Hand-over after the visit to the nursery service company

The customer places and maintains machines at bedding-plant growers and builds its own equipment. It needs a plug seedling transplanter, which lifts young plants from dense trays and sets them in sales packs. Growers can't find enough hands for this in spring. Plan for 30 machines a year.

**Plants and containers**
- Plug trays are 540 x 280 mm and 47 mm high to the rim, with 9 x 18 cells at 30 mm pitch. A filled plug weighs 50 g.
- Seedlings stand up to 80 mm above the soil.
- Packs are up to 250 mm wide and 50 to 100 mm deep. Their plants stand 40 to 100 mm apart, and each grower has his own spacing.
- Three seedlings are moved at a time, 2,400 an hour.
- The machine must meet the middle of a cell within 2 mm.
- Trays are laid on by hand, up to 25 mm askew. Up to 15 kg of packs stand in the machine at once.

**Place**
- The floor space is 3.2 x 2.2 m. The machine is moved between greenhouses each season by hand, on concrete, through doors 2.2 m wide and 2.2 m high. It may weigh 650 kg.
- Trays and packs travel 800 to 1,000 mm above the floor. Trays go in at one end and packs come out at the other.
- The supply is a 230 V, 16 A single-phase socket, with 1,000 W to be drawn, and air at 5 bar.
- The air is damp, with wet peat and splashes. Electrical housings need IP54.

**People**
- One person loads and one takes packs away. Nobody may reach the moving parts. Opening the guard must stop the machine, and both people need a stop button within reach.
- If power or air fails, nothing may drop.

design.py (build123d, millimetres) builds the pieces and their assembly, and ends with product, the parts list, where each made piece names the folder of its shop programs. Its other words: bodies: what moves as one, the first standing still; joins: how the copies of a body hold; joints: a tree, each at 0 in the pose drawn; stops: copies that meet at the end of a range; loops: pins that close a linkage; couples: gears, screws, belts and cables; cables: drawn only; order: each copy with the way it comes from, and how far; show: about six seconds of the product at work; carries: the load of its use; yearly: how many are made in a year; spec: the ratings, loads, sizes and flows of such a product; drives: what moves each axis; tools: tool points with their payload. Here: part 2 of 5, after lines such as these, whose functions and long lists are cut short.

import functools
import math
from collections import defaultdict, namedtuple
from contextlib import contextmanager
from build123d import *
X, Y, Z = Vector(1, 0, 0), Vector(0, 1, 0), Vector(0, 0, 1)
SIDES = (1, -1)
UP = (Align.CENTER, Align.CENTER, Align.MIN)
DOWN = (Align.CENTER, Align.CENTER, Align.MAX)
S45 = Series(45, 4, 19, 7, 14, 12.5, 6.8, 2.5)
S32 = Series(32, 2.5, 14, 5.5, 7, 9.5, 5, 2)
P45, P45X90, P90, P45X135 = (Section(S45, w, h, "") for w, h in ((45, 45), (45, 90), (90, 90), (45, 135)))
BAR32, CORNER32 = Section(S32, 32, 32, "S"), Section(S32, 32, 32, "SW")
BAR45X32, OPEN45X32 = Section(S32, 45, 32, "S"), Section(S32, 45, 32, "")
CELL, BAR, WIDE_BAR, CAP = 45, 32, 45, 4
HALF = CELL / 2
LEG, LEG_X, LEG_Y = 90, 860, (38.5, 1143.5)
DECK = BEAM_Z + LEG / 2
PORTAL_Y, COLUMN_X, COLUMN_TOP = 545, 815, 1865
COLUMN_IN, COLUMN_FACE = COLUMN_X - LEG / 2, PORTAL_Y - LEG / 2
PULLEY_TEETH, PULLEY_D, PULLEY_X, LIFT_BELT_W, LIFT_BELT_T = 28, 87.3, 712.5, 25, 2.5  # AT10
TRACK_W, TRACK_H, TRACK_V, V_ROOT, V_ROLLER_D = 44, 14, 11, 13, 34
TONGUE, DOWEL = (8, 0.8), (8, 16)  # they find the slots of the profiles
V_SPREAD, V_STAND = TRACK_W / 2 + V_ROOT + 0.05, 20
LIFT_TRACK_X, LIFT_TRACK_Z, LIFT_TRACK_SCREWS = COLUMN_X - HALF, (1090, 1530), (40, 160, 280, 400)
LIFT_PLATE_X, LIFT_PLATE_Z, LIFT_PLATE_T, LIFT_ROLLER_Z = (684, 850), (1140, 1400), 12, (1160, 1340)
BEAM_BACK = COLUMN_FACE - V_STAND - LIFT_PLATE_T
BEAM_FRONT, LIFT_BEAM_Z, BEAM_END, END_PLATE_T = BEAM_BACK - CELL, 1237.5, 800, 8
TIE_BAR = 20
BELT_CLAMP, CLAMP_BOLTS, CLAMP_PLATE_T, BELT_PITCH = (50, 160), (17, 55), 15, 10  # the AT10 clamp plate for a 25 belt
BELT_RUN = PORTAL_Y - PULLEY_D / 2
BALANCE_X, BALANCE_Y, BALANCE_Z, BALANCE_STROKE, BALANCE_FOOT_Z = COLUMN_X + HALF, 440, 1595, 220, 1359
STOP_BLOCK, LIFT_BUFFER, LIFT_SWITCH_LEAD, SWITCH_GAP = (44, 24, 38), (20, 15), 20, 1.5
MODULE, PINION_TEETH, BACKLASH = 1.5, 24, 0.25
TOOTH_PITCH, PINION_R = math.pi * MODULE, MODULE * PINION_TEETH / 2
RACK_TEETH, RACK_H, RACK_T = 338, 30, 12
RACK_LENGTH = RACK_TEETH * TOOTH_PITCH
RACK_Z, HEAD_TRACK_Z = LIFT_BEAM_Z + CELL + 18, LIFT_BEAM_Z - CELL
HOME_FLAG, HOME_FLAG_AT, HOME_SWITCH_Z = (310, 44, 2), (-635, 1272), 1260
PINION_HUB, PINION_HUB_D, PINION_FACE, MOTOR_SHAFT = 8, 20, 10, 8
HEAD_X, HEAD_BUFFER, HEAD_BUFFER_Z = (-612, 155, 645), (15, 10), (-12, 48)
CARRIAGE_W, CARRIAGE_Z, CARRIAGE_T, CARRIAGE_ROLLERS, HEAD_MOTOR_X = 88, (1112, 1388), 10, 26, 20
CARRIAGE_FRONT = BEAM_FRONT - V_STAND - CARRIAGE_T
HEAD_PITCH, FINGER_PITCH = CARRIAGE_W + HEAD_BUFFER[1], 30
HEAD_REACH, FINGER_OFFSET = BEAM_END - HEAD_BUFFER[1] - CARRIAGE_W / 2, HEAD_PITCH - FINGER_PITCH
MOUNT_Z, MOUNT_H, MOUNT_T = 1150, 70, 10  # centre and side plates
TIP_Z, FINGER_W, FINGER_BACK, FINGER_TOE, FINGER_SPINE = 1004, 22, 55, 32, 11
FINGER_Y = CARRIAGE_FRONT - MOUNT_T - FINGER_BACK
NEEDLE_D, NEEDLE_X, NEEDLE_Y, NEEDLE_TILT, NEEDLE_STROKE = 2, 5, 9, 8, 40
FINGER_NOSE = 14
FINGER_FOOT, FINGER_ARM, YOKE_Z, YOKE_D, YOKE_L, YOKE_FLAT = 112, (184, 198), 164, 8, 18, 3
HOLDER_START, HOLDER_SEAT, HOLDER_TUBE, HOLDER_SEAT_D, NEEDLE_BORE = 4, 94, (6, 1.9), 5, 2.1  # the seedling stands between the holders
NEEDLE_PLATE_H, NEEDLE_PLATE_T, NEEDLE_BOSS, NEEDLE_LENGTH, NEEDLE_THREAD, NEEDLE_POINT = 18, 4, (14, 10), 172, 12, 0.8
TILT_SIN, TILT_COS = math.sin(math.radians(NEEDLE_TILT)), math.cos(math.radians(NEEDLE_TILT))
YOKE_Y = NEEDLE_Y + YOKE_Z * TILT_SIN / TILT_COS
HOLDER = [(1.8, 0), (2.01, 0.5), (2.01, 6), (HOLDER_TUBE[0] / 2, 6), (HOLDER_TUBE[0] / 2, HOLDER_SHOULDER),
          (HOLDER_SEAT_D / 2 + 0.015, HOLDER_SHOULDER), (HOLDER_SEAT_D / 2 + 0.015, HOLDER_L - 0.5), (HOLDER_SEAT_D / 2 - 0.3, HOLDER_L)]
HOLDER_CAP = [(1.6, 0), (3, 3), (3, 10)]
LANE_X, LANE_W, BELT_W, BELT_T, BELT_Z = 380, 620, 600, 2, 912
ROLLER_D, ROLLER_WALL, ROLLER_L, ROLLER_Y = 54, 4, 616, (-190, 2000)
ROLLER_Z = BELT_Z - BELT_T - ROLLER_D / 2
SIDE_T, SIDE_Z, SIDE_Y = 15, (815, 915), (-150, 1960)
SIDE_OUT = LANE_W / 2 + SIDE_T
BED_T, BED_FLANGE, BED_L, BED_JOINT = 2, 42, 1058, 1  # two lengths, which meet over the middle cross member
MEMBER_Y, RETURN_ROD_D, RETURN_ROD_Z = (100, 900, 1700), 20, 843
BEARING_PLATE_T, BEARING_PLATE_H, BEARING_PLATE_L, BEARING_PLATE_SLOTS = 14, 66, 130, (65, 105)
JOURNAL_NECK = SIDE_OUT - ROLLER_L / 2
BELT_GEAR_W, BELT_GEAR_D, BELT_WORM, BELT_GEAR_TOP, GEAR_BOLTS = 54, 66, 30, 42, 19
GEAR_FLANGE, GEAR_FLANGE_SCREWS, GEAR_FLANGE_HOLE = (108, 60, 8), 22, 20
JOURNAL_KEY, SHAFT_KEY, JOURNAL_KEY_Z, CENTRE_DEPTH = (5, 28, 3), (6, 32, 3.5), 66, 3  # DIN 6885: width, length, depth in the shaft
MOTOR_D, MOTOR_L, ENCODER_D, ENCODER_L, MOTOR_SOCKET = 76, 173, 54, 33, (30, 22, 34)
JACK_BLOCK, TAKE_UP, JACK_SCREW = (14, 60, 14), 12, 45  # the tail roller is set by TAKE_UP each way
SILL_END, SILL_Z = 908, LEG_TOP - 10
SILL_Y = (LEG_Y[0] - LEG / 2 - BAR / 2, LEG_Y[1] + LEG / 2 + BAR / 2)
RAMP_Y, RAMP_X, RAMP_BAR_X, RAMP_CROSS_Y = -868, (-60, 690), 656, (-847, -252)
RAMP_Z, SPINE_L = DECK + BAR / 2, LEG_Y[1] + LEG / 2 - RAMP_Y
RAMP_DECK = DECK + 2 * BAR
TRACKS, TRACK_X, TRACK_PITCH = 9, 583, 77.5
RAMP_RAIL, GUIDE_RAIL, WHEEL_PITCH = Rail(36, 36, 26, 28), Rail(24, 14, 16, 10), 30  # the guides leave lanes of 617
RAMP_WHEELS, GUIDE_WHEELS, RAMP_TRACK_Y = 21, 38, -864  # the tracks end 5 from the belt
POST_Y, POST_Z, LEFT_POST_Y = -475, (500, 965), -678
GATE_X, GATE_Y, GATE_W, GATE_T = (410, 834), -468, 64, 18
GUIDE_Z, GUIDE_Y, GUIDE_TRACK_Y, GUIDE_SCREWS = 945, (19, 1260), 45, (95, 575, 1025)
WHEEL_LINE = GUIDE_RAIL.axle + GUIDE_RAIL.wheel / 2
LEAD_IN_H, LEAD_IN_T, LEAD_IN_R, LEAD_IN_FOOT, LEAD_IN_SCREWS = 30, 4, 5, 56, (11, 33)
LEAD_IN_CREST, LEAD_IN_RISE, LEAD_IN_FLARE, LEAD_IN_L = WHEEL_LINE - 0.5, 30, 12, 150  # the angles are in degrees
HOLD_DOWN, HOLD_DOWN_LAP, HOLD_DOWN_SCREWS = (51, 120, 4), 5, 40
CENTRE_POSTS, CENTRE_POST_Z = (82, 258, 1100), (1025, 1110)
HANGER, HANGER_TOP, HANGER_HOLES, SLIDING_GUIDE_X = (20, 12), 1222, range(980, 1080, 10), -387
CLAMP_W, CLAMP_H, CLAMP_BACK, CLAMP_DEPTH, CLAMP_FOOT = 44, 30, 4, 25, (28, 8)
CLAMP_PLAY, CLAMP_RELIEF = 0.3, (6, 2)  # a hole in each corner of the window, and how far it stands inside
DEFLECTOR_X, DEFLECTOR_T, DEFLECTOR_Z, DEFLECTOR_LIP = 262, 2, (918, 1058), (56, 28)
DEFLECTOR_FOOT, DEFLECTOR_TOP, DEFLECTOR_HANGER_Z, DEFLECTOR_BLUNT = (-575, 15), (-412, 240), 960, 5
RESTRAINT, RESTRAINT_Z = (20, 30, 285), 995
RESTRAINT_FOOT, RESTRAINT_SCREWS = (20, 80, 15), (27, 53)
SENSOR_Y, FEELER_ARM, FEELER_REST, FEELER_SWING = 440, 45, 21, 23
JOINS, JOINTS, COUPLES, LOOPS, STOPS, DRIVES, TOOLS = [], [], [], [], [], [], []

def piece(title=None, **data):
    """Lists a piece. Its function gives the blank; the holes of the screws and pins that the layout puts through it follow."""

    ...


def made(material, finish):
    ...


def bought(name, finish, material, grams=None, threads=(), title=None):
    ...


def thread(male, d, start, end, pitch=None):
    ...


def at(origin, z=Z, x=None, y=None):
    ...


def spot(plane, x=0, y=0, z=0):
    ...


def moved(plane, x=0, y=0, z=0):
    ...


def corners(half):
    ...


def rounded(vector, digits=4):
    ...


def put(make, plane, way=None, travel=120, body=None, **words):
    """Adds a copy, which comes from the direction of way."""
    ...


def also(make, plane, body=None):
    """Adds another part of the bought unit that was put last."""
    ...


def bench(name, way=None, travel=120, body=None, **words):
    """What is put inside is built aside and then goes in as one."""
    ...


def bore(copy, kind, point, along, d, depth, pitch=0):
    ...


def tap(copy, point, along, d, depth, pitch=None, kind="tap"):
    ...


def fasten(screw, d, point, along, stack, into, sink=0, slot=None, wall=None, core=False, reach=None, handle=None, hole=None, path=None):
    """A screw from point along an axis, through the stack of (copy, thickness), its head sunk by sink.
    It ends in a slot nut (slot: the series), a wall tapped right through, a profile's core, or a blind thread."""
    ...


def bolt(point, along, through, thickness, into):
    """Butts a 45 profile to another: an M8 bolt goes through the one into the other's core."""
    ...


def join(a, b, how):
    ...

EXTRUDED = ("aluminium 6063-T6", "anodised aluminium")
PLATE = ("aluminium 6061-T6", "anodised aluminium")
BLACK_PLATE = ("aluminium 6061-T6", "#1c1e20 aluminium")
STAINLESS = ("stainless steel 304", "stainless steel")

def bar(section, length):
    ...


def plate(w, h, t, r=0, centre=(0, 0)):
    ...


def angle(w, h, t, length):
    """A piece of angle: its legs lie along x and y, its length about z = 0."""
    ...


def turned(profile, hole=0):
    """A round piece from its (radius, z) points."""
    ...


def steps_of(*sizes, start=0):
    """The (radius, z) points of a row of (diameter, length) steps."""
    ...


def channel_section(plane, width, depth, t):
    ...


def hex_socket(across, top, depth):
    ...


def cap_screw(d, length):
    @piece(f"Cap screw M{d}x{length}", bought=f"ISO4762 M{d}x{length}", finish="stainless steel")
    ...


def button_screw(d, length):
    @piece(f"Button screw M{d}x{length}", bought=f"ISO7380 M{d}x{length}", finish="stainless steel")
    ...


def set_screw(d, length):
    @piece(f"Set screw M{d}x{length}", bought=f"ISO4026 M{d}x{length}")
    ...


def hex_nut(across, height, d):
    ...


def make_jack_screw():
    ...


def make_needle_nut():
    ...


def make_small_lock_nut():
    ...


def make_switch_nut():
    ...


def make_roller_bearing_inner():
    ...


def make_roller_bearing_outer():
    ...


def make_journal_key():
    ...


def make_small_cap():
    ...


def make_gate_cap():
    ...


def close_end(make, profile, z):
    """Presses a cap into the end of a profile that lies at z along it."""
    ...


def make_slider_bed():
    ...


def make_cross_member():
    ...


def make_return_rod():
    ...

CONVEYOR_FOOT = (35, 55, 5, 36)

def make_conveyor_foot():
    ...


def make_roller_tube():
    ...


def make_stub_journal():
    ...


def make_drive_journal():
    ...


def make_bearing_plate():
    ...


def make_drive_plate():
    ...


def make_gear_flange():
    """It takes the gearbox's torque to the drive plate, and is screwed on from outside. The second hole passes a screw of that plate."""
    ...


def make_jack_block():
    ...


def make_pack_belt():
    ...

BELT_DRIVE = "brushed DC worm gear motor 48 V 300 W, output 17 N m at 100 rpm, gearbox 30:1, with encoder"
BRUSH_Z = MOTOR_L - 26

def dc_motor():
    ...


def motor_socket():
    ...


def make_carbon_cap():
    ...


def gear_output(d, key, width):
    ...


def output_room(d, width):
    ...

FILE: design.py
@bought(BELT_DRIVE, "aluminium", "aluminium", 900)
def make_belt_gearbox():
    with BuildPart() as part:
        Cylinder(BELT_GEAR_D / 2 - 3, BELT_GEAR_W)
        with Locations((0, 0, BELT_GEAR_W / 2 - 6), (0, 0, 6 - BELT_GEAR_W / 2)):
            Cylinder(BELT_GEAR_D / 2, 12)
        with PolarLocations(BELT_GEAR_D / 2 - 4, 6, 30):
            Box(7, 5, BELT_GEAR_W - 24)
        with Locations(Plane((BELT_WORM, 0, 0), z_dir=Y)):
            Cylinder(19, 60)
            with Locations((0, 0, BELT_GEAR_TOP)):
                Cylinder(MOTOR_D / 2, 6, align=DOWN)
                Cylinder(25, 14, align=DOWN)
        add(output_room(14, BELT_GEAR_W), mode=Mode.SUBTRACT)
    return part.part


@bought(BELT_DRIVE, "blackened steel", "steel")
def make_belt_gear_output():
    return gear_output(14, JOURNAL_KEY, BELT_GEAR_W)


@bought(BELT_DRIVE, "chrome", "steel", 3300)
def make_belt_motor():
    return dc_motor()


@bought(BELT_DRIVE, "black plastic", "PA6", 30)
def make_belt_motor_socket():
    return motor_socket()


def add_motor(make_motor, make_socket, plane):
    motor = also(make_motor, plane, "frame")
    also(make_socket, plane, "frame")
    for side in SIDES:
        out = plane.x_dir * side
        cap = put(make_carbon_cap, at(spot(plane, side * (MOTOR_D / 2 - 6), 0, BRUSH_Z), out), out, 10, "frame")
        tap(motor, spot(cap.plane, z=5), -out, 16, 5, 1)


def press_bearing(make_inner, make_outer, plane, shaft, travel):
    join(put(make_inner, plane, plane.z_dir, travel), shaft, "press")
    also(make_outer, plane, "frame")


def belt_drive(name, holder):
    """The gear motor slides onto the journal with its flange, and comes off again without the bearing."""
    plane, t = holder.plane, GEAR_FLANGE[2]
    out = -plane.z_dir
    with bench(f"{name} drive", out, 70):
        flange = put(make_gear_flange, moved(plane, z=-t))
        gear = at(spot(plane, z=-t - BELT_GEAR_W / 2), X, Y)
        case = put(make_belt_gearbox, gear, out, 20)
        output = also(make_belt_gear_output, gear, name)
        add_motor(make_belt_motor, make_belt_motor_socket, at(spot(gear, BELT_WORM, BELT_GEAR_TOP)))
        for u, v in corners((GEAR_BOLTS, GEAR_BOLTS)):
            fasten(cap_screw, 5, spot(plane, u, v), out, [(flange, t)], case, sink=5.5, reach=8)
    for v in SIDES:
        fasten(cap_screw, 6, spot(plane, BEARING_PLATE_SLOTS[0], v * GEAR_FLANGE_SCREWS, -t), -out, [(flange, t)], holder, wall=BEARING_PLATE_T, reach=12)
    # 0.95 N m x 30 x 0.6
    DRIVES.append({"joint": name, "by": [case, output], "rated": 17, "peak": 40, "speed": 600, "brake": False})


def conveyor(lane, name, make_belt, make_side, beams):
    x = lane * LANE_X
    face = {side: x + side * SIDE_OUT for side in SIDES}
    feet = []
    with bench(f"{name} conveyor", Z, 500):
        beds, members = [], []
        for end, ys in ((-1, MEMBER_Y[:2]), (1, MEMBER_Y[2:])):
            beds.append(put(make_slider_bed, at((x, MEMBER_Y[1] + end * (BED_L + BED_JOINT) / 2, BELT_Z - BELT_T), -Z, X * end), *((Z, 60) if beds else ())))
            members += [put(make_cross_member, at((x - LANE_W / 2 + BED_T, y, ROLLER_Z), X), -Z, 60) for y in ys]
        sides = {side: put(make_side, at((face[side] - side * SIDE_T / 2, SIDE_Y[0], sum(SIDE_Z) / 2), Y, y=Z), X * side, 20) for side in SIDES}
        for y, member, bed in zip(MEMBER_Y, members, (beds[0], *beds)):
            for side in SIDES:
                fasten(button_screw, 8, (face[side], y, ROLLER_Z), -X * side, [(sides[side], SIDE_T), (bed, BED_T)], member, core=True)
            if make_belt is make_pack_belt:
                rod = put(make_return_rod, at((x - LANE_W / 2, y, RETURN_ROD_Z), X), -Z, 60)
                for side in SIDES:
                    fasten(button_screw, 8, (face[side], y, RETURN_ROD_Z), -X * side, [(sides[side], SIDE_T)], rod)
        tubes = []
        for y, end, body in zip(ROLLER_Y, SIDES, (name, f"{name} tail")):
            JOINTS.append({"name": body, "type": "hinge", "on": "frame", "moves": body, "at": [x, y, ROLLER_Z], "axis": [1, 0, 0]})
            with bench(f"{body} roller", -Y * end, 60, body):
                tubes.append(put(make_roller_tube, at((x - ROLLER_L / 2, y, ROLLER_Z), X, Y)))
                for side in SIDES:
                    seat, driven = at((x + side * ROLLER_L / 2, y, ROLLER_Z), X * side, Y), (side, end) == (lane, 1)
                    journal = put(make_drive_journal if driven else make_stub_journal, seat, X * side, 30)
                    join(journal, tubes[-1], "press")
                    press_bearing(make_roller_bearing_inner, make_roller_bearing_outer, moved(seat, z=JOURNAL_NECK), journal, 80 if driven else 20)
                    if driven:
                        join(put(make_journal_key, moved(seat, z=JOURNAL_KEY_Z), Y, 10), journal, "press")
            for side in SIDES:
                plane = at((face[side] + side * BEARING_PLATE_T, y, ROLLER_Z), -X * side, Y * end)
                driven = (side, end) == (lane, 1)
                holder = put(make_drive_plate if driven else make_bearing_plate, plane, X * side, 90 if driven else 20)
                for u in BEARING_PLATE_SLOTS:
                    fasten(button_screw, 8, spot(plane, u), -X * side, [(None, BEARING_PLATE_T)], sides[side], wall=SIDE_T, reach=12)
                if driven:
                    belt_drive(name, holder)
        for side in SIDES:
            seat = at((face[side], ROLLER_Y[1] - BEARING_PLATE_L - TAKE_UP - JACK_BLOCK[0] / 2, ROLLER_Z), X * side, Y)
            block = put(make_jack_block, seat, X * side, 20)
            for v in SIDES:
                fasten(cap_screw, 6, spot(seat, 0, v * 20, JACK_BLOCK[2]), -X * side, [(block, JACK_BLOCK[2])], sides[side], wall=SIDE_T, reach=12)
            tap(block, spot(seat, -JACK_BLOCK[0] / 2, 0, JACK_BLOCK[2] / 2), Y, 6, JACK_BLOCK[0])
            with bench(f"{name} jack {side}", -Y, 32):
                put(make_jack_screw, at(spot(seat, JACK_BLOCK[0] / 2 + TAKE_UP - JACK_SCREW, 0, JACK_BLOCK[2] / 2), -Y, Z))
                put(make_small_lock_nut, at(spot(seat, -JACK_BLOCK[0] / 2, 0, JACK_BLOCK[2] / 2), -Y, Z), Y, 32)
            for y, beam in zip((LEG_Y[0] + HALF, PORTAL_Y + HALF, LEG_Y[1] - HALF), beams):
                foot = put(make_conveyor_foot, at((face[side], y, DECK), -Y * side, X * side), X * side, 20)
                fasten(button_screw, 8, spot(foot.plane, CONVEYOR_FOOT[2], 42), -X * side, [(foot, CONVEYOR_FOOT[2])], sides[side], wall=SIDE_T, reach=15)
                feet.append((foot, beam))
        belt = put(make_belt, at((x, ROLLER_Y[0], ROLLER_Z), X, Y), in_place="wound")  # led round the rollers and spliced there
    COUPLES.append({"follows": f"{name} tail", "drive": name, "between": tubes, "belt": belt})
    for foot, beam in feet:
        fasten(button_screw, 8, spot(foot.plane, 22, CONVEYOR_FOOT[2]), -Z, [(foot, CONVEYOR_FOOT[2])], beam, slot=S45)


# ---------------------------------------------------------------- ramp and tray guides


@made(*EXTRUDED)
def make_ramp_bar():
    return bar(CORNER32, COLUMN_FACE + LEG - RAMP_Y)


@made(*EXTRUDED)
def make_spine():
    return bar(BAR32, SPINE_L)


@made(*EXTRUDED)
def make_ramp_cross_bar():
    return bar(OPEN45X32, RAMP_X[1] - RAMP_X[0])


@made(*EXTRUDED)
def make_ramp_tie():
    return bar(BAR45X32, RAMP_BAR_X + BAR)


@made(*EXTRUDED)
def make_gate_post():
    return bar(BAR45X32, POST_Z[1] - POST_Z[0])


@made(*EXTRUDED)
def make_ramp_post():
    return bar(BAR45X32, DECK + BAR - POST_Z[0])


@made(*EXTRUDED)
def make_gate_bar():
    with BuildPart() as part:
        with BuildSketch():
            RectangleRounded(GATE_W, GATE_T, 2.5)
            with GridLocations(GATE_W, 0, 2, 1):
                Rectangle(6, 6, mode=Mode.SUBTRACT)
            with GridLocations(44, 0, 2, 1):
                Circle(S32.bore / 2, mode=Mode.SUBTRACT)
        extrude(amount=GATE_X[1] - GATE_X[0])
    return part.part


SMALL_ANGLE, STOUT_ANGLE = (30, 40, 6, 30), (45, 55, 8, 36)


@made(*EXTRUDED)
def make_gate_angle():
    return angle(*STOUT_ANGLE)


@made(*EXTRUDED)
def make_guide_angle():
    return angle(*SMALL_ANGLE)


@functools.cache
def clamp_lever(d, length):
    @bought(f"adjustable clamp lever M{d}x{length}", "#23262a plastic", "zinc", 45, [thread(True, d, (0, 0, 0), (0, 0, -length))], f"Clamp lever M{d}x{length}")
    def make_clamp_lever():
        with BuildPart() as part:
            add(turned([*steps_of((d, length), (13, 5), start=-length), (9, 5), (8, 28), (6, 30)]))
            with BuildSketch(Plane.XZ):
                Polygon((0, 15), (72, 34), (72, 41), (0, 28), align=None)
            extrude(amount=5, both=True)
        return part.part

    return make_clamp_lever


TRACK_FLOOR = 10


def track_channel(rail, wheels, screws):
    with BuildPart() as part:
        extrude(channel_section(Plane.XY, rail.width, rail.depth, 1.5), wheels * WHEEL_PITCH + 10, dir=Z)
        with Locations(*[(0, 1, z) for z in screws]):
            Cylinder(5.5, TRACK_FLOOR - 1, rotation=(-90, 0, 0), align=UP)
        with Locations(*[(0, rail.axle, 20 + k * WHEEL_PITCH) for k in range(wheels)]):
            Cylinder(2.5, rail.width, rotation=(0, 90, 0), mode=Mode.SUBTRACT)
    return part.part


def track_wheels(rail, wheels):  # each wheel turns on its pin; they are drawn fixed
    wheel = turned(steps_of((4.9, 5), (rail.wheel, rail.width - 10), (4.9, 5), start=-rail.width / 2))
    with BuildPart() as part:
        with Locations(*[Plane((0, rail.axle, 20 + k * WHEEL_PITCH), z_dir=X) for k in range(wheels)]):
            add(wheel)
    return part.part


@bought("roller track 36 x 640", "zinc steel", "steel", 800)
def make_ramp_track():
    return track_channel(RAMP_RAIL, RAMP_WHEELS, [y - RAMP_TRACK_Y for y in RAMP_CROSS_Y])


@bought("roller track 36 x 640", "#34363a plastic", "PP", 220)
def make_ramp_wheels():
    return track_wheels(RAMP_RAIL, RAMP_WHEELS)


@bought("mini roller track 24 x 1150", "black paint", "steel", 650)
def make_guide_track():
    return track_channel(GUIDE_RAIL, GUIDE_WHEELS, GUIDE_SCREWS)


@bought("mini roller track 24 x 1150", "#34363a plastic", "PP", 130)
def make_guide_wheels():
    return track_wheels(GUIDE_RAIL, GUIDE_WHEELS)


@made(*EXTRUDED)
def make_short_post():
    return bar(P45, CENTRE_POST_Z[0] - DECK - BAR)


@made(*EXTRUDED)
def make_tall_post():
    return bar(P45, CENTRE_POST_Z[1] - DECK - BAR)


@made(*EXTRUDED)
def make_plug_guide():
    return bar(BAR32, GUIDE_Y[1] - GUIDE_Y[0])


@made(*EXTRUDED)
def make_pack_guide():
    return bar(BAR32, GUIDE_Y[1] - GUIDE_Y[0])


@made(*EXTRUDED)
def make_sliding_guide():
    return bar(BAR32, SILL_Y[1] - SILL_Y[0] + BAR + 2 * CLAMP_BACK)


@made(*BLACK_PLATE)
def make_tray_restraint():
    with BuildPart() as part:
        Box(*RESTRAINT, align=UP)
    return part.part


@made(*BLACK_PLATE)
def make_restraint_foot():
    """It slides in the post's slot, so that the restraint is set just over the tray."""
    width, height, t = RESTRAINT_FOOT
    return plate(width, height, t, 2, (0, (height - RESTRAINT[1]) / 2))


def lead_in_line():
    """The corners of the lead-in's outer face: along the guide, up to the crest behind the wheels, and away from the lane."""
    rise, flare = math.radians(LEAD_IN_RISE), math.radians(LEAD_IN_FLARE)
    crest = Vector(LEAD_IN_FOOT + (LEAD_IN_CREST - LEAD_IN_T) / math.tan(rise), LEAD_IN_CREST)
    return [Vector(0, LEAD_IN_T), Vector(LEAD_IN_FOOT, LEAD_IN_T), crest, crest + Vector(math.cos(flare), -math.sin(flare)) * LEAD_IN_L]


@made(*STAINLESS)
def make_lead_in():  # it takes a tray that is laid on up to 30 aside
    with BuildPart() as part:
        with BuildSketch(Plane.XZ) as sketch:
            points = lead_in_line()
            ways = [(b - a).normalized() for a, b in zip(points, points[1:])]
            unders = [way.cross(Z) for way in (ways[0], *ways, ways[-1])]
            backs = [point + (a + b) * (LEAD_IN_T / (1 + a.dot(b))) for point, a, b in zip(points, unders, unders[1:])]
            Polygon(*backs, *reversed(points), align=None)
            for radius, bends in ((LEAD_IN_R, (points[1], backs[2])), (LEAD_IN_R + LEAD_IN_T, (backs[1], points[2]))):
                fillet([sketch.vertices().sort_by_distance(bend)[0] for bend in bends], radius)
        extrude(amount=LEAD_IN_H / 2, both=True)
    return part.part


@made(*STAINLESS)
def make_hold_down():  # it laps the tray's rim beside the row that is picked, 2 above it
    return plate(*HOLD_DOWN, 4, (BAR / 2 + WHEEL_LINE + HOLD_DOWN_LAP - HOLD_DOWN[0] / 2, 0))


TRAY_SWITCH, TRAY_SWITCH_H = "microswitch with a sprung rod lever on a rotary shaft, IP67, 24 V", 22


@bought(TRAY_SWITCH, "black plastic", "PA6", 40)
def make_tray_switch():
    with BuildPart() as part:
        Box(24, 60, 4, align=UP)
        Box(24, 36, TRAY_SWITCH_H, align=UP)
        with Locations((0, 0, TRAY_SWITCH_H)):
            Hole(3.05, 14)
    return part.part


@bought(TRAY_SWITCH, "stainless steel", "steel", 10)
def make_tray_feeler():
    """Its rod hangs beside the tray, which swings it back between two wheels of the guide; nothing passes over the plants."""
    arm = TRAY_SWITCH_H + 5
    with BuildPart() as part:
        add(turned(steps_of((6, 14), (12, 9), start=TRAY_SWITCH_H - 13.9)))
        with Locations((0, 0, arm)):
            Cylinder(1.5, FEELER_ARM, rotation=(0, -90, 0), align=UP)
        with Locations((-FEELER_ARM, 0, arm + 2)):
            Cylinder(1.6, 50, align=DOWN)
    return part.part


@bought("photocell M18 with background suppression, 24 V PNP, in its holder", "#d8d8d2 plastic", "PA6", 60)
def make_pack_photocell():  # it looks down on low packs, and stays behind the wheels of the guide
    with BuildPart() as part:
        Box(24, 60, 4, align=UP)
        Box(24, 26, 28, align=UP)
        with Locations((-2, 0, 20)):
            Cylinder(9, 64, rotation=(0, 110, 0))
    return part.part


@made(*EXTRUDED)
def make_guide_hanger():
    with BuildPart() as part:
        Box(*HANGER, HANGER_TOP - GUIDE_Z + BAR / 2, align=UP)
    return part.part


@made(*STAINLESS)
def make_deflector_hanger():
    with BuildPart() as part:
        Box(*HANGER, HANGER_TOP - DEFLECTOR_HANGER_Z, align=UP)
    return part.part


CLAMP_WINDOW = [size + CLAMP_PLAY for size in HANGER]
CLAMP_CORNERS = corners([size / 2 - CLAMP_RELIEF[1] for size in CLAMP_WINDOW])


@made(*PLATE)
def make_hanger_clamp():
    """Its foot slides under the sill; its window fits the hanger, which cannot swing in it."""
    foot, t = CLAMP_FOOT
    with BuildPart() as part:
        with BuildSketch(Plane.YZ):
            Polygon((-foot, -t), (CLAMP_DEPTH, -t), (CLAMP_DEPTH, CLAMP_H), (0, CLAMP_H), (0, 0), (-foot, 0), align=None)
        extrude(amount=CLAMP_W / 2, both=True)
        with BuildSketch():
            with Locations((0, CLAMP_BACK + CLAMP_WINDOW[1] / 2)):
                Rectangle(*CLAMP_WINDOW)
                with Locations(*CLAMP_CORNERS):
                    Circle(CLAMP_RELIEF[0] / 2)
        extrude(amount=CLAMP_H, both=True, mode=Mode.SUBTRACT)
    return part.part


DEFLECTOR_WALL = [(-DEFLECTOR_FOOT[0], 2 * DEFLECTOR_T), *((-y, DEFLECTOR_Z[1] - DEFLECTOR_Z[0]) for y in DEFLECTOR_TOP),
                  (-DEFLECTOR_TOP[1], DEFLECTOR_Z[1] - DEFLECTOR_Z[0] - DEFLECTOR_BLUNT), (-DEFLECTOR_FOOT[1], 2 * DEFLECTOR_T)]


@made("stainless steel 304", "stainless steel")
def make_deflector():
    width, height = DEFLECTOR_LIP
    with BuildPart() as part:
        lip = channel_section(Plane((-DEFLECTOR_FOOT[0], 0, width / 2), x_dir=Z, z_dir=-X), width, height, DEFLECTOR_T)
        extrude(lip, DEFLECTOR_FOOT[1] - DEFLECTOR_FOOT[0], dir=-X)
        with Locations((0, 2 * DEFLECTOR_T, 0)):
            Box(-4 * DEFLECTOR_FOOT[0], height, width, align=(Align.CENTER, Align.MIN, Align.CENTER), mode=Mode.SUBTRACT)
        with BuildSketch():
            Polygon(*DEFLECTOR_WALL, align=None)
        extrude(amount=DEFLECTOR_T, dir=Z)
    return part.part


def screw_down(profile, point, beam):
    fasten(cap_screw, 6, Vector(point) + Z * (BAR / 2), -Z, [(profile, BAR)], beam, sink=13, slot=S45)


def screw_through(profile, centre, along, into, **end):
    """An M6 screw across a 32 profile, its head sunk under the slot."""
    fasten(cap_screw, 6, Vector(centre) - along * (BAR / 2), along, [(profile, BAR)], into, sink=13 if "wall" in end else 15, **end)


def ramp_bar(beams):
    right = put(make_ramp_bar, at((RAMP_BAR_X, RAMP_Y, RAMP_Z), Y, -Z), Z, 20)
    for y, beam in zip((LEG_Y[0] - HALF, PORTAL_Y - HALF), beams):
        screw_down(right, (RAMP_BAR_X, y, RAMP_Z), beam)
    close_end(make_small_cap, right, 0)
    return right


def guide_track(guide, x, start, facing, hold_down):
    plane = at((x + facing * BAR / 2, start, GUIDE_Z), Y, y=X * facing)
    track = put(make_guide_track, plane, X * facing, 20)
    also(make_guide_wheels, plane)
    for y in GUIDE_SCREWS:
        screw_through(guide, (x, start + y, GUIDE_Z), X * facing, track, wall=TRACK_FLOOR, hole=7)  # ISO 273 coarse
    if hold_down:
        lip = put(make_hold_down, at((x, FINGER_Y, GUIDE_Z + BAR / 2), Z, X * facing), Z, 20)
        for v in SIDES:
            screw_through(guide, (x, FINGER_Y + v * HOLD_DOWN_SCREWS, GUIDE_Z), Z, lip, wall=HOLD_DOWN[2])
    return track


def lead_in(guide, track):
    facing = track.plane.y_dir
    strip = put(make_lead_in, at(spot(track.plane, z=GUIDE_WHEELS * WHEEL_PITCH + 12), facing, Y), facing, 30)
    for u in LEAD_IN_SCREWS:
        fasten(button_screw, 6, spot(strip.plane, u, 0, LEAD_IN_T), -facing, [(strip, LEAD_IN_T)], guide, slot=S32, path=[rounded(facing * 60), [0, 300, 0]])


def spine_and_guides(beams):
    seats = defaultdict(list)
    with bench("spine", Z, 400):
        spine = put(make_spine, at((0, RAMP_Y, RAMP_Z), Y, y=-Z))
        close_end(make_small_cap, spine, 0)
        close_end(make_small_cap, spine, SPINE_L)  # at the loading end
        for y, make in zip(CENTRE_POSTS, (make_short_post, make_tall_post, make_short_post)):
            post = put(make, at((0, y, DECK + BAR)), Z, 20)
            bolt((0, y, DECK), Z, spine, BAR, post)
            if make is make_tall_post:
                seat, t = at((-HALF, y, RESTRAINT_Z), -X, y=Z), RESTRAINT_FOOT[2]
                with bench("restraint", -X, 20):
                    foot = put(make_restraint_foot, seat)
                    restraint = put(make_tray_restraint, moved(seat, z=t), -X, 20)
                    fasten(cap_screw, 6, seat.origin, -X, [(foot, t)], restraint, sink=7)
                for v in RESTRAINT_SCREWS:
                    fasten(cap_screw, 6, spot(seat, 0, v, t), X, [(foot, t)], post, slot=S45)
                continue
            for side in SIDES:
                seat = put(make_guide_angle, at((side * HALF, y, GUIDE_Z - BAR / 2), Y * side, X * side), X * side, 20)
                fasten(button_screw, 6, spot(seat.plane, SMALL_ANGLE[2], 26), -X * side, [(seat, SMALL_ANGLE[2])], post, slot=S45)
                seats[side].append(seat)
    for y, beam in zip((LEG_Y[0] - HALF, PORTAL_Y - HALF, LEG_Y[1] + HALF), beams):
        screw_down(spine, (0, y, RAMP_Z), beam)
    for side, make, make_sensor in ((-1, make_plug_guide, make_tray_switch), (1, make_pack_guide, make_pack_photocell)):
        x = side * (HALF + BAR / 2)
        with bench(make.title, -Y if side < 0 else Z, 1600 if side < 0 else 200):
            guide = put(make, at((x, GUIDE_Y[0], GUIDE_Z), Y, y=Z))
            lead_in(guide, guide_track(guide, x, GUIDE_TRACK_Y, side, side < 0))
            close_end(make_small_cap, guide, 0)
        for seat in seats[side]:
            fasten(cap_screw, 6, (x, seat.plane.origin.Y, GUIDE_Z + BAR / 2), -Z, [(guide, BAR)], seat, sink=13, wall=SMALL_ANGLE[2])
        sensor = put(make_sensor, at((x, SENSOR_Y, GUIDE_Z + BAR / 2)), Z, 20)
        if make_sensor is make_tray_switch:
            also(make_tray_feeler, at(sensor.plane.origin, Z, X.rotate(Axis.Z, FEELER_REST)), "tray feeler")
            JOINTS.append({"name": "tray feeler", "type": "hinge", "on": "frame", "moves": "tray feeler", "at": spot(sensor.plane, z=TRAY_SWITCH_H), "axis": [0, 0, 1],
                           "range": [0, FEELER_SWING], "holds_by": "load"})
        for v in SIDES:
            fasten(cap_screw, 4, spot(sensor.plane, 0, v * 24, 4), -Z, [(sensor, 4)], guide, slot=S32)
    return spine


def ramp(right, spine):
    bars = ((right, RAMP_BAR_X), (spine, 0))
    crosses = []
    for y in RAMP_CROSS_Y:
        crosses.append(put(make_ramp_cross_bar, at((RAMP_X[0], y, RAMP_Z + BAR), X, y=Z), -Y, 20))
        for below, x in bars:
            screw_through(below, (x, y, RAMP_Z), Z, crosses[-1], slot=S32)
    for k in range(TRACKS):
        plane = at((TRACK_X - k * TRACK_PITCH, RAMP_TRACK_Y, RAMP_DECK), Y, y=Z)
        track = put(make_ramp_track, plane, Z, 60)
        also(make_ramp_wheels, plane)
        for y, cross in zip(RAMP_CROSS_Y, crosses):
            screw_through(cross, (plane.origin.X, y, RAMP_Z + BAR), Z, track, wall=TRACK_FLOOR)
    tie = put(make_ramp_tie, at((-BAR / 2, POST_Y, RAMP_Z - BAR), X, y=Z), -Z, 20)
    for above, x in bars:
        screw_through(tie, (x, POST_Y, RAMP_Z - BAR), Z, above, slot=S32)
    post = put(make_ramp_post, at((-BAR, LEFT_POST_Y, POST_Z[0]), Z, y=X), -X, 20)
    screw_through(spine, (0, LEFT_POST_Y, RAMP_Z), -X, post, slot=S32)
    with bench("gate", X, 40):
        post = put(make_gate_post, at((RAMP_BAR_X + BAR, POST_Y, POST_Z[0]), Z, y=-X))
        seat = put(make_gate_angle, at((RAMP_BAR_X + BAR / 2, POST_Y, POST_Z[1]), -Y, -X), -X, 20)
        gate = put(make_gate_bar, at((GATE_X[0], GATE_Y, POST_Z[1] + GATE_T / 2), X, y=Z), Z, 20)
        fasten(button_screw, 6, spot(seat.plane, 24, STOUT_ANGLE[2]), Z, [(seat, STOUT_ANGLE[2])], gate, reach=8)
        fasten(clamp_lever, 6, spot(seat.plane, STOUT_ANGLE[2], 24), X, [(seat, STOUT_ANGLE[2])], post, slot=S32, handle=-Y)
        close_end(make_gate_cap, gate, GATE_X[1] - GATE_X[0])
    screw_through(right, (RAMP_BAR_X, POST_Y, RAMP_Z), X, post, slot=S32)


def hang(make_hanger, x, foot, end, sill, load=None):
    """A hanger in its clamp, which is set along the sill's lower slot; the lever's tip holds the hanger at any height."""
    # Guides, gate and deflector are set by hand and clamped; they are drawn as set, without joints
    out = -Y * end
    seat = at(Vector(x, SILL_Y[end < 0], SILL_Z - BAR / 2) + out * (BAR / 2), Z, y=out)
    with bench(f"{make_hanger.title} {end}", out, 700 if load else 40):
        hanger = put(make_hanger, moved(seat, 0, CLAMP_BACK + HANGER[1] / 2, foot - seat.origin.Z))
        if load:
            join(put(*load, X, 80), hanger, "weld")  # TIG, on the back
        clamp = put(make_hanger_clamp, seat, Z, 60)
        middle = (CLAMP_H - CLAMP_FOOT[1]) / 2
        put(clamp_lever(6, 12), at(spot(seat, 0, CLAMP_BACK + HANGER[1] + 12, middle), out, -Z), out, 14)
        tap(clamp, spot(seat, 0, CLAMP_DEPTH, middle), -out, 6, CLAMP_DEPTH - CLAMP_BACK - HANGER[1])
    fasten(button_screw, 6, spot(seat, 0, -BAR / 2, -CLAMP_FOOT[1]), Z, [(clamp, CLAMP_FOOT[1])], sill, slot=S32)
    return hanger


def hanging_guides(sills):
    start = SILL_Y[0] - BAR / 2 - CLAMP_BACK
    with bench("sliding guide", -Y, 1500):
        guide = put(make_sliding_guide, at((SLIDING_GUIDE_X, start, GUIDE_Z), Y, y=-Z))
        track = guide_track(guide, SLIDING_GUIDE_X, start, 1, True)
    for end, sill in zip(SIDES, sills):
        hanger = hang(make_guide_hanger, SLIDING_GUIDE_X, GUIDE_Z - BAR / 2, end, sill)
        fasten(button_screw, 6, spot(hanger.plane, 0, HANGER[1] / 2, BAR / 2), Y * end, [(hanger, HANGER[1])], guide, core=True)
        for z in HANGER_HOLES:
            bore(hanger, "clear", spot(hanger.plane, HANGER[0] / 2, 0, z - hanger.plane.origin.Z), -hanger.plane.x_dir, 4, HANGER[0])
    lead_in(guide, track)
    sheet = make_deflector, at((DEFLECTOR_X + DEFLECTOR_T, 0, DEFLECTOR_Z[0]), -X, -Y)
    hang(make_deflector_hanger, DEFLECTOR_X - HANGER[0] / 2, DEFLECTOR_HANGER_Z, 1, sills[0], sheet)


# ---------------------------------------------------------------- heads

HEAD_DRIVE = "brushed DC planetary gear motor 42 mm, 24 V 60 W, output 0.85 N m at 600 rpm, gearbox 5:1, with encoder"
NEEDLE_CYLINDER = "air cylinder ISO 6432, bore 16, stroke 40, 5 bar"
HEAD_MOTOR_L, HEAD_MOTOR_BOLTS, HEAD_MOTOR_PILOT = 88, 12.5, 22
CONDUIT_ANGLE, CONDUIT_OUT, FITTING_H = (45, 40, 5, 40), 26, 30


@made(*PLATE)
def make_head_carriage():
    with BuildPart() as part:
        add(plate(CARRIAGE_W, CARRIAGE_Z[1] - CARRIAGE_Z[0], CARRIAGE_T, 3, (0, sum(CARRIAGE_Z) / 2 - HEAD_TRACK_Z)))
        with Locations((HEAD_MOTOR_X, RACK_Z + PINION_R - HEAD_TRACK_Z, CARRIAGE_T)):
            Hole(HEAD_MOTOR_PILOT / 2)
    return part.part


ROLLER_STUD = [thread(True, 8, (0, 0, 0), (0, 0, -9))]


def v_roller(collar):  # the wheel turns on its stud; the two are drawn as one
    r, middle = V_ROLLER_D / 2, V_STAND - TRACK_V
    flank = r - V_ROOT
    with BuildPart() as part:
        add(turned([*steps_of((8, 12), start=-9), (r, 3), (r, middle - flank), (V_ROOT, middle), (r, middle + flank), (r, 15)]))
        add(collar)
        add(hex_socket(5, 15, 4), mode=Mode.SUBTRACT)
    return part.part


@bought("V guide roller 34 on a stud, double-row ball bearing, sealed", "steel", "steel", 85, ROLLER_STUD)
def make_guide_roller():
    return v_roller(turned(steps_of((14, 3))))


@bought("V guide roller 34 on an eccentric bush with its bolt, double-row ball bearing, sealed", "steel", "steel", 85, ROLLER_STUD)
def make_eccentric_roller():
    """A spanner on its hexagon sets it to the track by 0.7 each way."""
    return v_roller(hex_nut(13, 3, 8))


@bought(HEAD_DRIVE, "steel", "steel", 620)
def make_head_motor():
    with BuildPart() as part:
        add(turned(steps_of((40, HEAD_MOTOR_L - 36), (42, 36), (HEAD_MOTOR_PILOT - 0.04, 2), start=-HEAD_MOTOR_L)))
        Cylinder(MOTOR_SHAFT / 2 + 0.05, 24, mode=Mode.SUBTRACT)
    return part.part


@bought(HEAD_DRIVE, "#2b2f33 plastic", "PA6", 40)
def make_head_encoder():
    return turned([(16, 0), (19, 3), (19, 14)])


@bought(HEAD_DRIVE, "steel", "steel")
def make_head_motor_shaft():
    with BuildPart() as part:
        add(turned(steps_of((MOTOR_SHAFT, 39), start=-11.9)))
        with Locations((MOTOR_SHAFT / 2 - 1, 0, 6)):
            Box(2, MOTOR_SHAFT, 30, align=(Align.MIN, Align.CENTER, Align.MIN), mode=Mode.SUBTRACT)
    return part.part


def involute_outline():
    base, tip, root = PINION_R * math.cos(math.radians(20)), PINION_R + MODULE, PINION_R - 1.25 * MODULE

    def involute(r):
        return math.tan(a := math.acos(min(base / r, 1))) - a

    def flank(r, side, k):
        turn = 2 * math.pi * k / PINION_TEETH + side * ((TOOTH_PITCH / 2 - BACKLASH) / (2 * PINION_R) + involute(PINION_R) - involute(r))
        return r * math.cos(turn), r * math.sin(turn)

    radii = [base + (tip - base) * k / 4 for k in range(5)]
    with BuildSketch() as sketch:
        with BuildLine():
            for k in range(PINION_TEETH):
                Line(flank(root, -1, k), flank(base, -1, k))
                Spline(*[flank(r, -1, k) for r in radii])
                Line(flank(tip, -1, k), flank(tip, 1, k))
                Spline(*[flank(r, 1, k) for r in reversed(radii)])
                Polyline(flank(base, 1, k), flank(root, 1, k), flank(root, -1, k + 1))
        make_face()
    return sketch.sketch


@made("steel C45", "blackened steel")
def make_pinion():
    with BuildPart() as part:
        extrude(involute_outline().moved(Location((0, 0, PINION_HUB))), PINION_FACE, dir=Z)
        Cylinder(PINION_HUB_D / 2, PINION_HUB, align=UP)
        Cylinder(MOTOR_SHAFT / 2, PINION_HUB + PINION_FACE, align=UP, mode=Mode.SUBTRACT)
    return part.part


@bought("rubber buffer 15x10, M4 stud", "black rubber", "rubber NR", 5, [thread(True, 4, (0, 0, 0), (0, 0, -6))])
def make_head_buffer():  # two of them stop heads that meet at full speed in 6; the fingers are then 2 apart
    return turned(steps_of((4, 6), HEAD_BUFFER, start=-6))


@bought("inductive home switch M8x1, 3 mm on all metals, 24 V PNP", "nickel", "brass", 20, [thread(True, 8, (0, 0, 0), (0, 0, 38), 1)])
def make_home_switch():
    return turned(steps_of((8, 38), (6, 6)))


@made(*EXTRUDED)
def make_conduit_angle():
    return angle(*CONDUIT_ANGLE)


@bought("conduit fitting M20x1.5", "#55595c plastic", "PA6", 14, [thread(True, 20, (0, 0, 0), (0, 0, -10), 1.5)])
def make_conduit_fitting():
    with BuildPart() as part:
        add(hex_nut(27, 5, 15))
        add(turned([*steps_of((20, 10), (25, FITTING_H - 3), start=-10), (11, FITTING_H)], 15))
        with Locations((0, 0, 8)):
            Cylinder(10, FITTING_H, align=UP, mode=Mode.SUBTRACT)
    return part.part


@bought("cable gland M20x1.5 with a multi-hole seal and strain relief", "#55595c plastic", "PA6", 14, [thread(True, 20, (0, 0, 0), (0, 0, -10), 1.5)])
def make_cable_gland():  # the seal that grips the cables is left out
    with BuildPart() as part:
        add(hex_nut(24, 5, 15))
        add(turned([*steps_of((20, 18), (25, 14), start=-10), (9, 27)], 15))
    return part.part


@made(*PLATE)
def make_centre_plate():
    return plate(FINGER_W, MOUNT_H, MOUNT_T, 2)


MOUNT_RELIEF = (20, 1)

@made(*PLATE)
def make_side_plate():
    """It reaches in front of the next carriage, which it passes with a relief."""
    with BuildPart() as part:
        add(plate(FINGER_OFFSET + FINGER_W, MOUNT_H, MOUNT_T, 2, (FINGER_OFFSET / 2, 0)))
        with Locations((MOUNT_RELIEF[0], 0, 0)):
            Box(2 * FINGER_OFFSET, MOUNT_H, MOUNT_RELIEF[1], align=(Align.MIN, Align.CENTER, Align.MIN), mode=Mode.SUBTRACT)
    return part.part


@made(*PLATE)
def make_finger_body():
    """A C whose foot has two faces square to the needles. It stands 90 over the caps, clear of the leaves."""

    def sole(x):
        return x, HOLDER_SEAT / TILT_COS + (NEEDLE_Y - abs(x)) * TILT_SIN / TILT_COS

    throat, toe, nose = FINGER_BACK - FINGER_SPINE, FINGER_TOE, -FINGER_NOSE
    with BuildPart() as part:
        with BuildSketch() as sketch:
            Polygon(sole(-toe), sole(0), sole(toe), (FINGER_BACK, sole(toe)[1]), (FINGER_BACK, FINGER_ARM[1]), (nose, FINGER_ARM[1]),
                    (nose, FINGER_ARM[0]), (throat, FINGER_ARM[0]), (throat, FINGER_FOOT), (-toe, FINGER_FOOT), align=None)
            fillet(sketch.vertices().filter_by_position(Axis.X, throat, throat), 7)
        extrude(amount=FINGER_W)
    return part.part


@made("brass C360", "brass")
def make_needle_holder():
    """A drawn tube, which guides the needle over twice the length that stands free above it."""
    return turned(HOLDER, HOLDER_TUBE[0] - 2 * HOLDER_TUBE[1])


@made("stainless steel 303", "stainless steel")
def make_holder_cap():
    with BuildPart() as part:
        add(turned(HOLDER_CAP, NEEDLE_BORE))
        with Locations((0, 0, HOLDER_START - 0.5)):
            Cylinder(2, 10, align=UP, mode=Mode.SUBTRACT)
    return part.part


@piece(material="stainless spring steel 301", finish="stainless steel", threads=[thread(True, NEEDLE_D, (0, 0, NEEDLE_LENGTH), (0, 0, NEEDLE_LENGTH - NEEDLE_THREAD))])
def make_needle():
    with BuildPart() as part:
        Cylinder(NEEDLE_D / 2, NEEDLE_LENGTH, align=UP)
        chamfer(part.edges().sort_by(Axis.Z)[0], NEEDLE_POINT)
    return part.part


YOKE = [(YOKE_D / 2 - 0.5, -YOKE_L / 2), (YOKE_D / 2 - 0.025, 0.5 - YOKE_L / 2), (YOKE_D / 2 - 0.025, YOKE_L / 2 - 0.5), (YOKE_D / 2 - 0.5, YOKE_L / 2)]
YOKE_LAND = NEEDLE_PLATE_T / 2 + 0.3


@made("brass C360", "brass")
def make_needle_yoke():
    with BuildPart() as part:
        add(turned(YOKE))
        with Locations((YOKE_FLAT, 0, YOKE_LAND), (YOKE_FLAT, 0, -YOKE_LAND - YOKE_L)):
            Box(2, YOKE_D, YOKE_L, align=(Align.MIN, Align.CENTER, Align.MIN), mode=Mode.SUBTRACT)
    return part.part


@made(*PLATE)
def make_needle_plate():
    """The yokes run inward in its slots as the needles go down."""
    run = NEEDLE_STROKE * TILT_SIN / TILT_COS
    with BuildPart() as part:
        with BuildSketch():
            RectangleRounded(2 * YOKE_Y + 17, NEEDLE_PLATE_H, 2)
            with GridLocations(2 * YOKE_Y - run, 0, 2, 1):
                SlotCenterToCenter(run + 1, YOKE_D + 0.1, mode=Mode.SUBTRACT)
        extrude(amount=NEEDLE_PLATE_T / 2, both=True)
        Box(NEEDLE_BOSS[0], NEEDLE_PLATE_H, NEEDLE_BOSS[1])
    return part.part


def air_cylinder(outside, length, nose, rod, ports):
    """ISO 6432; ports gives the diameter and reach of what stands at the rod's end and at the cap's."""
    with BuildPart() as part:
        add(turned([*steps_of(nose, (outside, 18), (outside - 2, length - 36), (outside, 18), start=-nose[1])]))
        for z, (d, reach) in zip((9, length - 9), ports):
            with Locations((0, 0, z)):
                Cylinder(d / 2, reach, rotation=(90, 0, 0), align=UP)
        with Locations((0, 0, length - 10)):
            Cylinder(rod / 2 + 0.05, 2 * length, align=DOWN, mode=Mode.SUBTRACT)
    return part.part


ROD_TIP, NEEDLE_PLATE_TOP = -38, YOKE_Z + NEEDLE_PLATE_H / 2


@bought(NEEDLE_CYLINDER, "stainless steel", "steel", 80, [thread(True, 16, (0, 0, 0), (0, 0, -16), 1.5)])
def make_needle_cylinder():
    return air_cylinder(20, 90, (16, 16), 6, [(9, 24)] * 2)  # with a push-in elbow at each port


@bought(NEEDLE_CYLINDER, "chrome", "steel", 30, [thread(True, 6, (0, 0, ROD_TIP), (0, 0, ROD_TIP + 16))])
def make_needle_piston_rod():
    return turned(steps_of((6, 80 - ROD_TIP), start=ROD_TIP))


def finger(number, tip):
    head, pusher = f"head {number}", f"needles {number}"
    body = put(make_finger_body, at(tip - X * (FINGER_W / 2), X, Y))
    lines = {(u, v): at(tip + X * (u * NEEDLE_X) + Y * (v * NEEDLE_Y), Vector(0, v * TILT_SIN, TILT_COS), X) for v in SIDES for u in SIDES}
    for line in lines.values():
        bore(body, "ream", spot(line, z=HOLDER_SEAT), line.z_dir, HOLDER_SEAT_D, FINGER_FOOT - HOLDER_SEAT + 2)
        holder = put(make_needle_holder, moved(line, z=HOLDER_START), -line.z_dir, 30)
        join(holder, body, "press")
        join(put(make_holder_cap, line, -line.z_dir, 10), holder, "press")  # with retaining compound; the plug presses cap and holder onto their shoulders
    shoulder = at(tip + Z * FINGER_ARM[1])
    tap(body, shoulder.origin, -Z, 16, FINGER_ARM[1] - FINGER_ARM[0], 1.5)
    cylinder = put(make_needle_cylinder, shoulder, Z, 45)
    rod = also(make_needle_piston_rod, shoulder, pusher)
    put(make_small_lock_nut, at(tip + Z * NEEDLE_PLATE_TOP), body=pusher, path=[[0, 0, -18], [30, 0, 0]])
    slots = put(make_needle_plate, at(tip + Z * YOKE_Z, X, Y), body=pusher, path=[[0, 0, -15], [30, 0, 0]])
    tap(slots, tip + Z * NEEDLE_PLATE_TOP, -Z, 6, NEEDLE_PLATE_H)
    JOINTS.append({"name": pusher, "type": "slide", "on": head, "moves": pusher, "at": shoulder.origin, "axis": [0, 0, -1], "range": [0, NEEDLE_STROKE]})
    # 5 bar on bore 16 gives 100 N out, and 85 N in past the rod
    DRIVES.append({"joint": pusher, "by": [cylinder, rod], "rated": 85, "peak": 100, "speed": 300, "brake": False})
    along = YOKE_Z / TILT_COS
    for v, pair in zip(SIDES, (f"rear pair {number}", f"front pair {number}")):
        up, centre = lines[1, v].z_dir, tip + Y * (v * YOKE_Y) + Z * YOKE_Z
        yoke = put(make_needle_yoke, at(centre, X, up), X, 30, pair)
        for u in SIDES:
            tap(yoke, spot(lines[u, v], z=along + YOKE_FLAT), -up, NEEDLE_D, YOKE_FLAT + YOKE_D / 2)
            needle = put(make_needle, moved(lines[u, v], z=0.5), -up, NEEDLE_LENGTH + 5, pair)
            put(make_needle_nut, moved(lines[u, v], z=along + YOKE_FLAT), up, 6, pair)
        JOINTS.append({"name": pair, "type": "slide", "on": head, "moves": pair, "at": centre, "axis": rounded(-up, 6), "range": [0, NEEDLE_STROKE / TILT_COS]})
        LOOPS.append({"between": [pusher, pair], "type": "slot", "at": centre, "axis": [1, 0, 0], "along": [0, 1, 0]})
    TOOLS.append({"on": needle, "at": spot(lines[-1, -1], z=1), "payload_kg": 0.05})
    return body


def head(index):
    """Its screws, and those of the lift, go in with medium thread lock."""
    number, x, offset = index + 1, HEAD_X[index], (1 - index) * FINGER_OFFSET
    name = f"head {number}"
    with bench(name, X, BEAM_END + 100 - x, name):
        back = at((x, CARRIAGE_FRONT + CARRIAGE_T, HEAD_TRACK_Z), -Y, X)
        carriage = put(make_head_carriage, back)
        with bench(f"finger {number}", -Y, 20):
            body = finger(number, Vector(x + offset, FINGER_Y, TIP_Z))
            mount = put(make_side_plate if offset else make_centre_plate, at((x, CARRIAGE_FRONT, MOUNT_Z), -Y, X if offset >= 0 else -X), Y, 20)
            for dz in SIDES:
                fasten(cap_screw, 5, (x + offset, CARRIAGE_FRONT, MOUNT_Z + 12 * dz), -Y, [(mount, MOUNT_T)], body, sink=6.5, wall=FINGER_SPINE, reach=10)
        for dz in SIDES:
            fasten(cap_screw, 5, spot(back, 0, MOUNT_Z + 26 * dz - HEAD_TRACK_Z), -Y, [(carriage, CARRIAGE_T)], mount, sink=5.5, wall=MOUNT_T, reach=9)
        for u in SIDES:
            for v in SIDES:
                roller = put(make_guide_roller if v > 0 else make_eccentric_roller, at(spot(back, u * CARRIAGE_ROLLERS, v * V_SPREAD), Y), Y, 12)
                tap(carriage, roller.plane.origin, -Y, 8, CARRIAGE_T)
        # The pinion stands as it has rolled from the nearest gap of the rack.
        axle = Vector(x + HEAD_MOTOR_X, CARRIAGE_FRONT, RACK_Z + PINION_R)
        rolled = ((axle.X + RACK_LENGTH / 2) % TOOTH_PITCH - TOOTH_PITCH / 2) / PINION_R
        flat, gear = Vector(-math.sin(rolled), 0, -math.cos(rolled)), f"pinion {number}"
        motor = put(make_head_motor, at(axle, Y), -Y, 35)
        also(make_head_encoder, at(axle - Y * (HEAD_MOTOR_L + 14), Y))
        shaft = also(make_head_motor_shaft, at(axle, Y, flat), gear)
        for u in SIDES:
            for v in SIDES:
                fasten(cap_screw, 4, axle + Vector(u * HEAD_MOTOR_BOLTS, CARRIAGE_T, v * HEAD_MOTOR_BOLTS), -Y, [(carriage, CARRIAGE_T)], motor, sink=4.5)
        pinion = put(make_pinion, at(axle + Y * (CARRIAGE_T + 0.5), Y, flat), Y, 22, gear)
        tap(pinion, spot(pinion.plane, PINION_HUB_D / 2, 0, PINION_HUB / 2), -flat, 4, (PINION_HUB_D - MOTOR_SHAFT) / 2 + 1)
        put(set_screw(4, 6), at(spot(pinion.plane, MOTOR_SHAFT / 2 + 5, 0, PINION_HUB / 2), flat, Y), flat, 9, gear)
        for dz in HEAD_BUFFER_Z:
            buffer = put(make_head_buffer, at(spot(back, CARRIAGE_W / 2, LIFT_BEAM_Z - HEAD_TRACK_Z + dz, CARRIAGE_T / 2), X), X, 10)
            tap(carriage, buffer.plane.origin, -X, 4, 7.5, kind="blind tap")
        # The heads take their zero in turn at the right edge of the home flag; the switch tells on which side of that edge a head stands.
        proud = BEAM_FRONT - RACK_T - HOME_FLAG[2] - SWITCH_GAP - back.origin.Y
        switch = put(make_home_switch, at(spot(back, -CARRIAGE_ROLLERS, HOME_SWITCH_Z - HEAD_TRACK_Z, -proud), -Y), -Y, 20)
        tap(carriage, spot(switch.plane, z=proud), -Y, 8, CARRIAGE_T, 1)
        put(make_switch_nut, moved(switch.plane, z=proud + CARRIAGE_T), -Y, 35)
        bracket = put(make_conduit_angle, at((axle.X, CARRIAGE_FRONT, CARRIAGE_Z[1]), X, -Y), -Y, 20)
        for u in SIDES:
            fasten(cap_screw, 4, spot(bracket.plane, CONDUIT_ANGLE[2], 30, 12 * u), Y, [(bracket, CONDUIT_ANGLE[2])], carriage, wall=CARRIAGE_T, reach=8)
        fitting = put(make_conduit_fitting, at(spot(bracket.plane, CONDUIT_OUT)), Z, 14)
        tap(bracket, fitting.plane.origin, -Z, 20, CONDUIT_ANGLE[2], 1.5)
    ends = [-HEAD_REACH + index * HEAD_PITCH - x, HEAD_REACH - (2 - index) * HEAD_PITCH - x]
    parked = {f"head {k + 1}": (-HEAD_REACH + k * HEAD_PITCH if k < index else HEAD_REACH - (2 - k) * HEAD_PITCH) - HEAD_X[k] for k in range(3) if k != index}
    JOINTS.insert(0, {"name": name, "type": "slide", "on": "lift", "moves": name, "at": [x, BEAM_FRONT - TRACK_V, HEAD_TRACK_Z], "axis": [1, 0, 0], "range": ends, "after": parked})
    JOINTS.append({"name": gear, "type": "hinge", "on": name, "moves": gear, "at": axle, "axis": [0, 1, 0]})
    # 0.19 N m x 5 x 0.9 on a radius of 18
    DRIVES.append({"joint": name, "by": [motor, shaft], "rated": 47, "peak": 140, "speed": 1100, "brake": False})
    return carriage, buffer, pinion, ends


# ---------------------------------------------------------------- portal and lift

BALANCER = f"air cylinder ISO 6432, bore 25, stroke {BALANCE_STROKE}, 5 bar"
IDLER = f"AT10 idler pulley, {PULLEY_TEETH} teeth, on a stud with two ball bearings"
BALANCE_ANGLE, BALANCE_FOOT, SWITCH_ANGLE, TORQUE_ANGLE = (80, 80, 8, 40), (45, 55, 8, 25), (30, 40, 6, 44), (45, 50, 6, 76)
PLATE_MIDDLE = BEAM_BACK + LIFT_PLATE_T / 2


@made(*EXTRUDED)
def make_column():
    return bar(P90, COLUMN_TOP - DECK)


@made(*EXTRUDED)
def make_top_beam():
    return bar(P45X90, 2 * COLUMN_IN)


@made(*EXTRUDED)
def make_lift_beam():
    return bar(P45X135, 2 * BEAM_END)


def v_track(length):
    half = [(TONGUE[0] / 2, -TONGUE[1]), (TONGUE[0] / 2, 0), (10, 0), (10, 2 * TRACK_V - TRACK_H), (TRACK_W / 2 - TRACK_H + TRACK_V, 2 * TRACK_V - TRACK_H), (TRACK_W / 2, TRACK_V), (TRACK_W / 2 - TRACK_H + TRACK_V, TRACK_H)]
    with BuildPart() as part:
        with BuildSketch():
            Polygon(*half, *((-u, v) for u, v in reversed(half)), align=None)
        extrude(amount=length)
    return part.part


@bought("V track 44 with a tongue for slot 8, hardened and ground, 440 long", "steel", "steel")
def make_lift_track():
    return v_track(LIFT_TRACK_Z[1] - LIFT_TRACK_Z[0])


@bought("V track 44 with a tongue for slot 8, hardened and ground, 1600 long", "steel", "steel")
def make_head_track():
    return v_track(2 * BEAM_END)


@made("steel C45", "blackened steel")
def make_rack():
    slope, root = math.tan(math.radians(20)), 1.25 * MODULE
    mouth, floor = TOOTH_PITCH / 4 + MODULE * slope, TOOTH_PITCH / 4 - root * slope
    gap = [(mouth, MODULE), (floor, -root), (-floor, -root), (-mouth, MODULE)]
    with BuildPart() as part:
        with BuildSketch():
            teeth = [((k + 0.5) * TOOTH_PITCH + u, v) for k in reversed(range(RACK_TEETH)) for u, v in gap]
            Polygon((0, MODULE - RACK_H), (RACK_LENGTH, MODULE - RACK_H), (RACK_LENGTH, MODULE), *teeth, (0, MODULE), align=None)
        extrude(amount=RACK_T)
    return part.part


@made("steel DC01", "zinc steel")
def make_home_flag():
    return plate(*HOME_FLAG, 2)


@made(*PLATE)
def make_lift_plate():
    return plate(LIFT_PLATE_X[1] - LIFT_PLATE_X[0], LIFT_PLATE_Z[1] - LIFT_PLATE_Z[0], LIFT_PLATE_T, 4, (sum(LIFT_PLATE_X) / 2 - LIFT_TRACK_X, sum(LIFT_PLATE_Z) / 2 - LIFT_BEAM_Z))


@made(*PLATE)
def make_beam_end_plate():
    reach = BEAM_BACK - CARRIAGE_FRONT + 4
    return plate(reach, 3 * CELL, END_PLATE_T, 3, (HALF - reach / 2, 0))


@made(*EXTRUDED)
def make_tie_bar():
    with BuildPart() as part:
        Box(TIE_BAR, TIE_BAR, 2 * BEAM_END, align=UP)
    return part.part


@made(*PLATE)
def make_belt_clamp_block():
    return plate(*BELT_CLAMP, BELT_RUN - LIFT_BELT_T - BEAM_BACK - LIFT_PLATE_T, 3)


@bought("AT10 belt clamp plate for a 25 belt, 50 x 160", "aluminium", "aluminium")
def make_belt_clamp_plate():
    width, length = BELT_CLAMP
    with BuildPart() as part:
        add(plate(width, length, CLAMP_PLATE_T))
        with BuildSketch(Plane.YZ):
            with GridLocations(BELT_PITCH, 0, length // BELT_PITCH, 1):
                Trapezoid(7.5, 2.5, 65, align=(Align.CENTER, Align.MIN))
        extrude(amount=width / 2, both=True, mode=Mode.SUBTRACT)
    return part.part


@made(*PLATE)
def make_stop_block():
    with BuildPart() as part:
        Box(*STOP_BLOCK, align=UP)
    return part.part


@bought("rubber buffer 20x15, M6 stud", "black rubber", "rubber NR", 12, [thread(True, 6, (0, 0, 0), (0, 0, -10))])
def make_lift_buffer():
    return turned(steps_of((6, 10), LIFT_BUFFER, start=-10))


@made(*EXTRUDED)
def make_balancer_angle():
    return angle(*BALANCE_ANGLE)


@made(*EXTRUDED)
def make_balancer_foot():
    return angle(*BALANCE_FOOT)


@made(*EXTRUDED)
def make_switch_angle():
    return angle(*SWITCH_ANGLE)


FLOATING_JOINT, FLOATING_STUD, FLOATING_THREAD = (24, 30), 19.5, 9
BALANCER_TIP = BALANCE_FOOT_Z + FLOATING_JOINT[1] - FLOATING_THREAD - BALANCE_Z
G18, BALANCE_PORT, CHECK_VALVE_L = (9.7, 0.907), 17, 36  # G1/8: diameter and pitch


@bought(BALANCER, "stainless steel", "steel", 480, [thread(True, 22, (0, 0, 0), (0, 0, -22), 1.5)])
def make_balance_cylinder():
    return air_cylinder(32, BALANCE_STROKE + 85, (22, 22), 10, [(16, BALANCE_PORT), (11, 26)])  # a silencer vents the cap's end


@bought(BALANCER, "chrome", "steel", 230, [thread(True, 10, (0, 0, BALANCER_TIP), (0, 0, BALANCER_TIP + 22), 1.25)])
def make_balance_rod():
    return turned(steps_of((10, BALANCE_STROKE + 110), start=BALANCER_TIP))
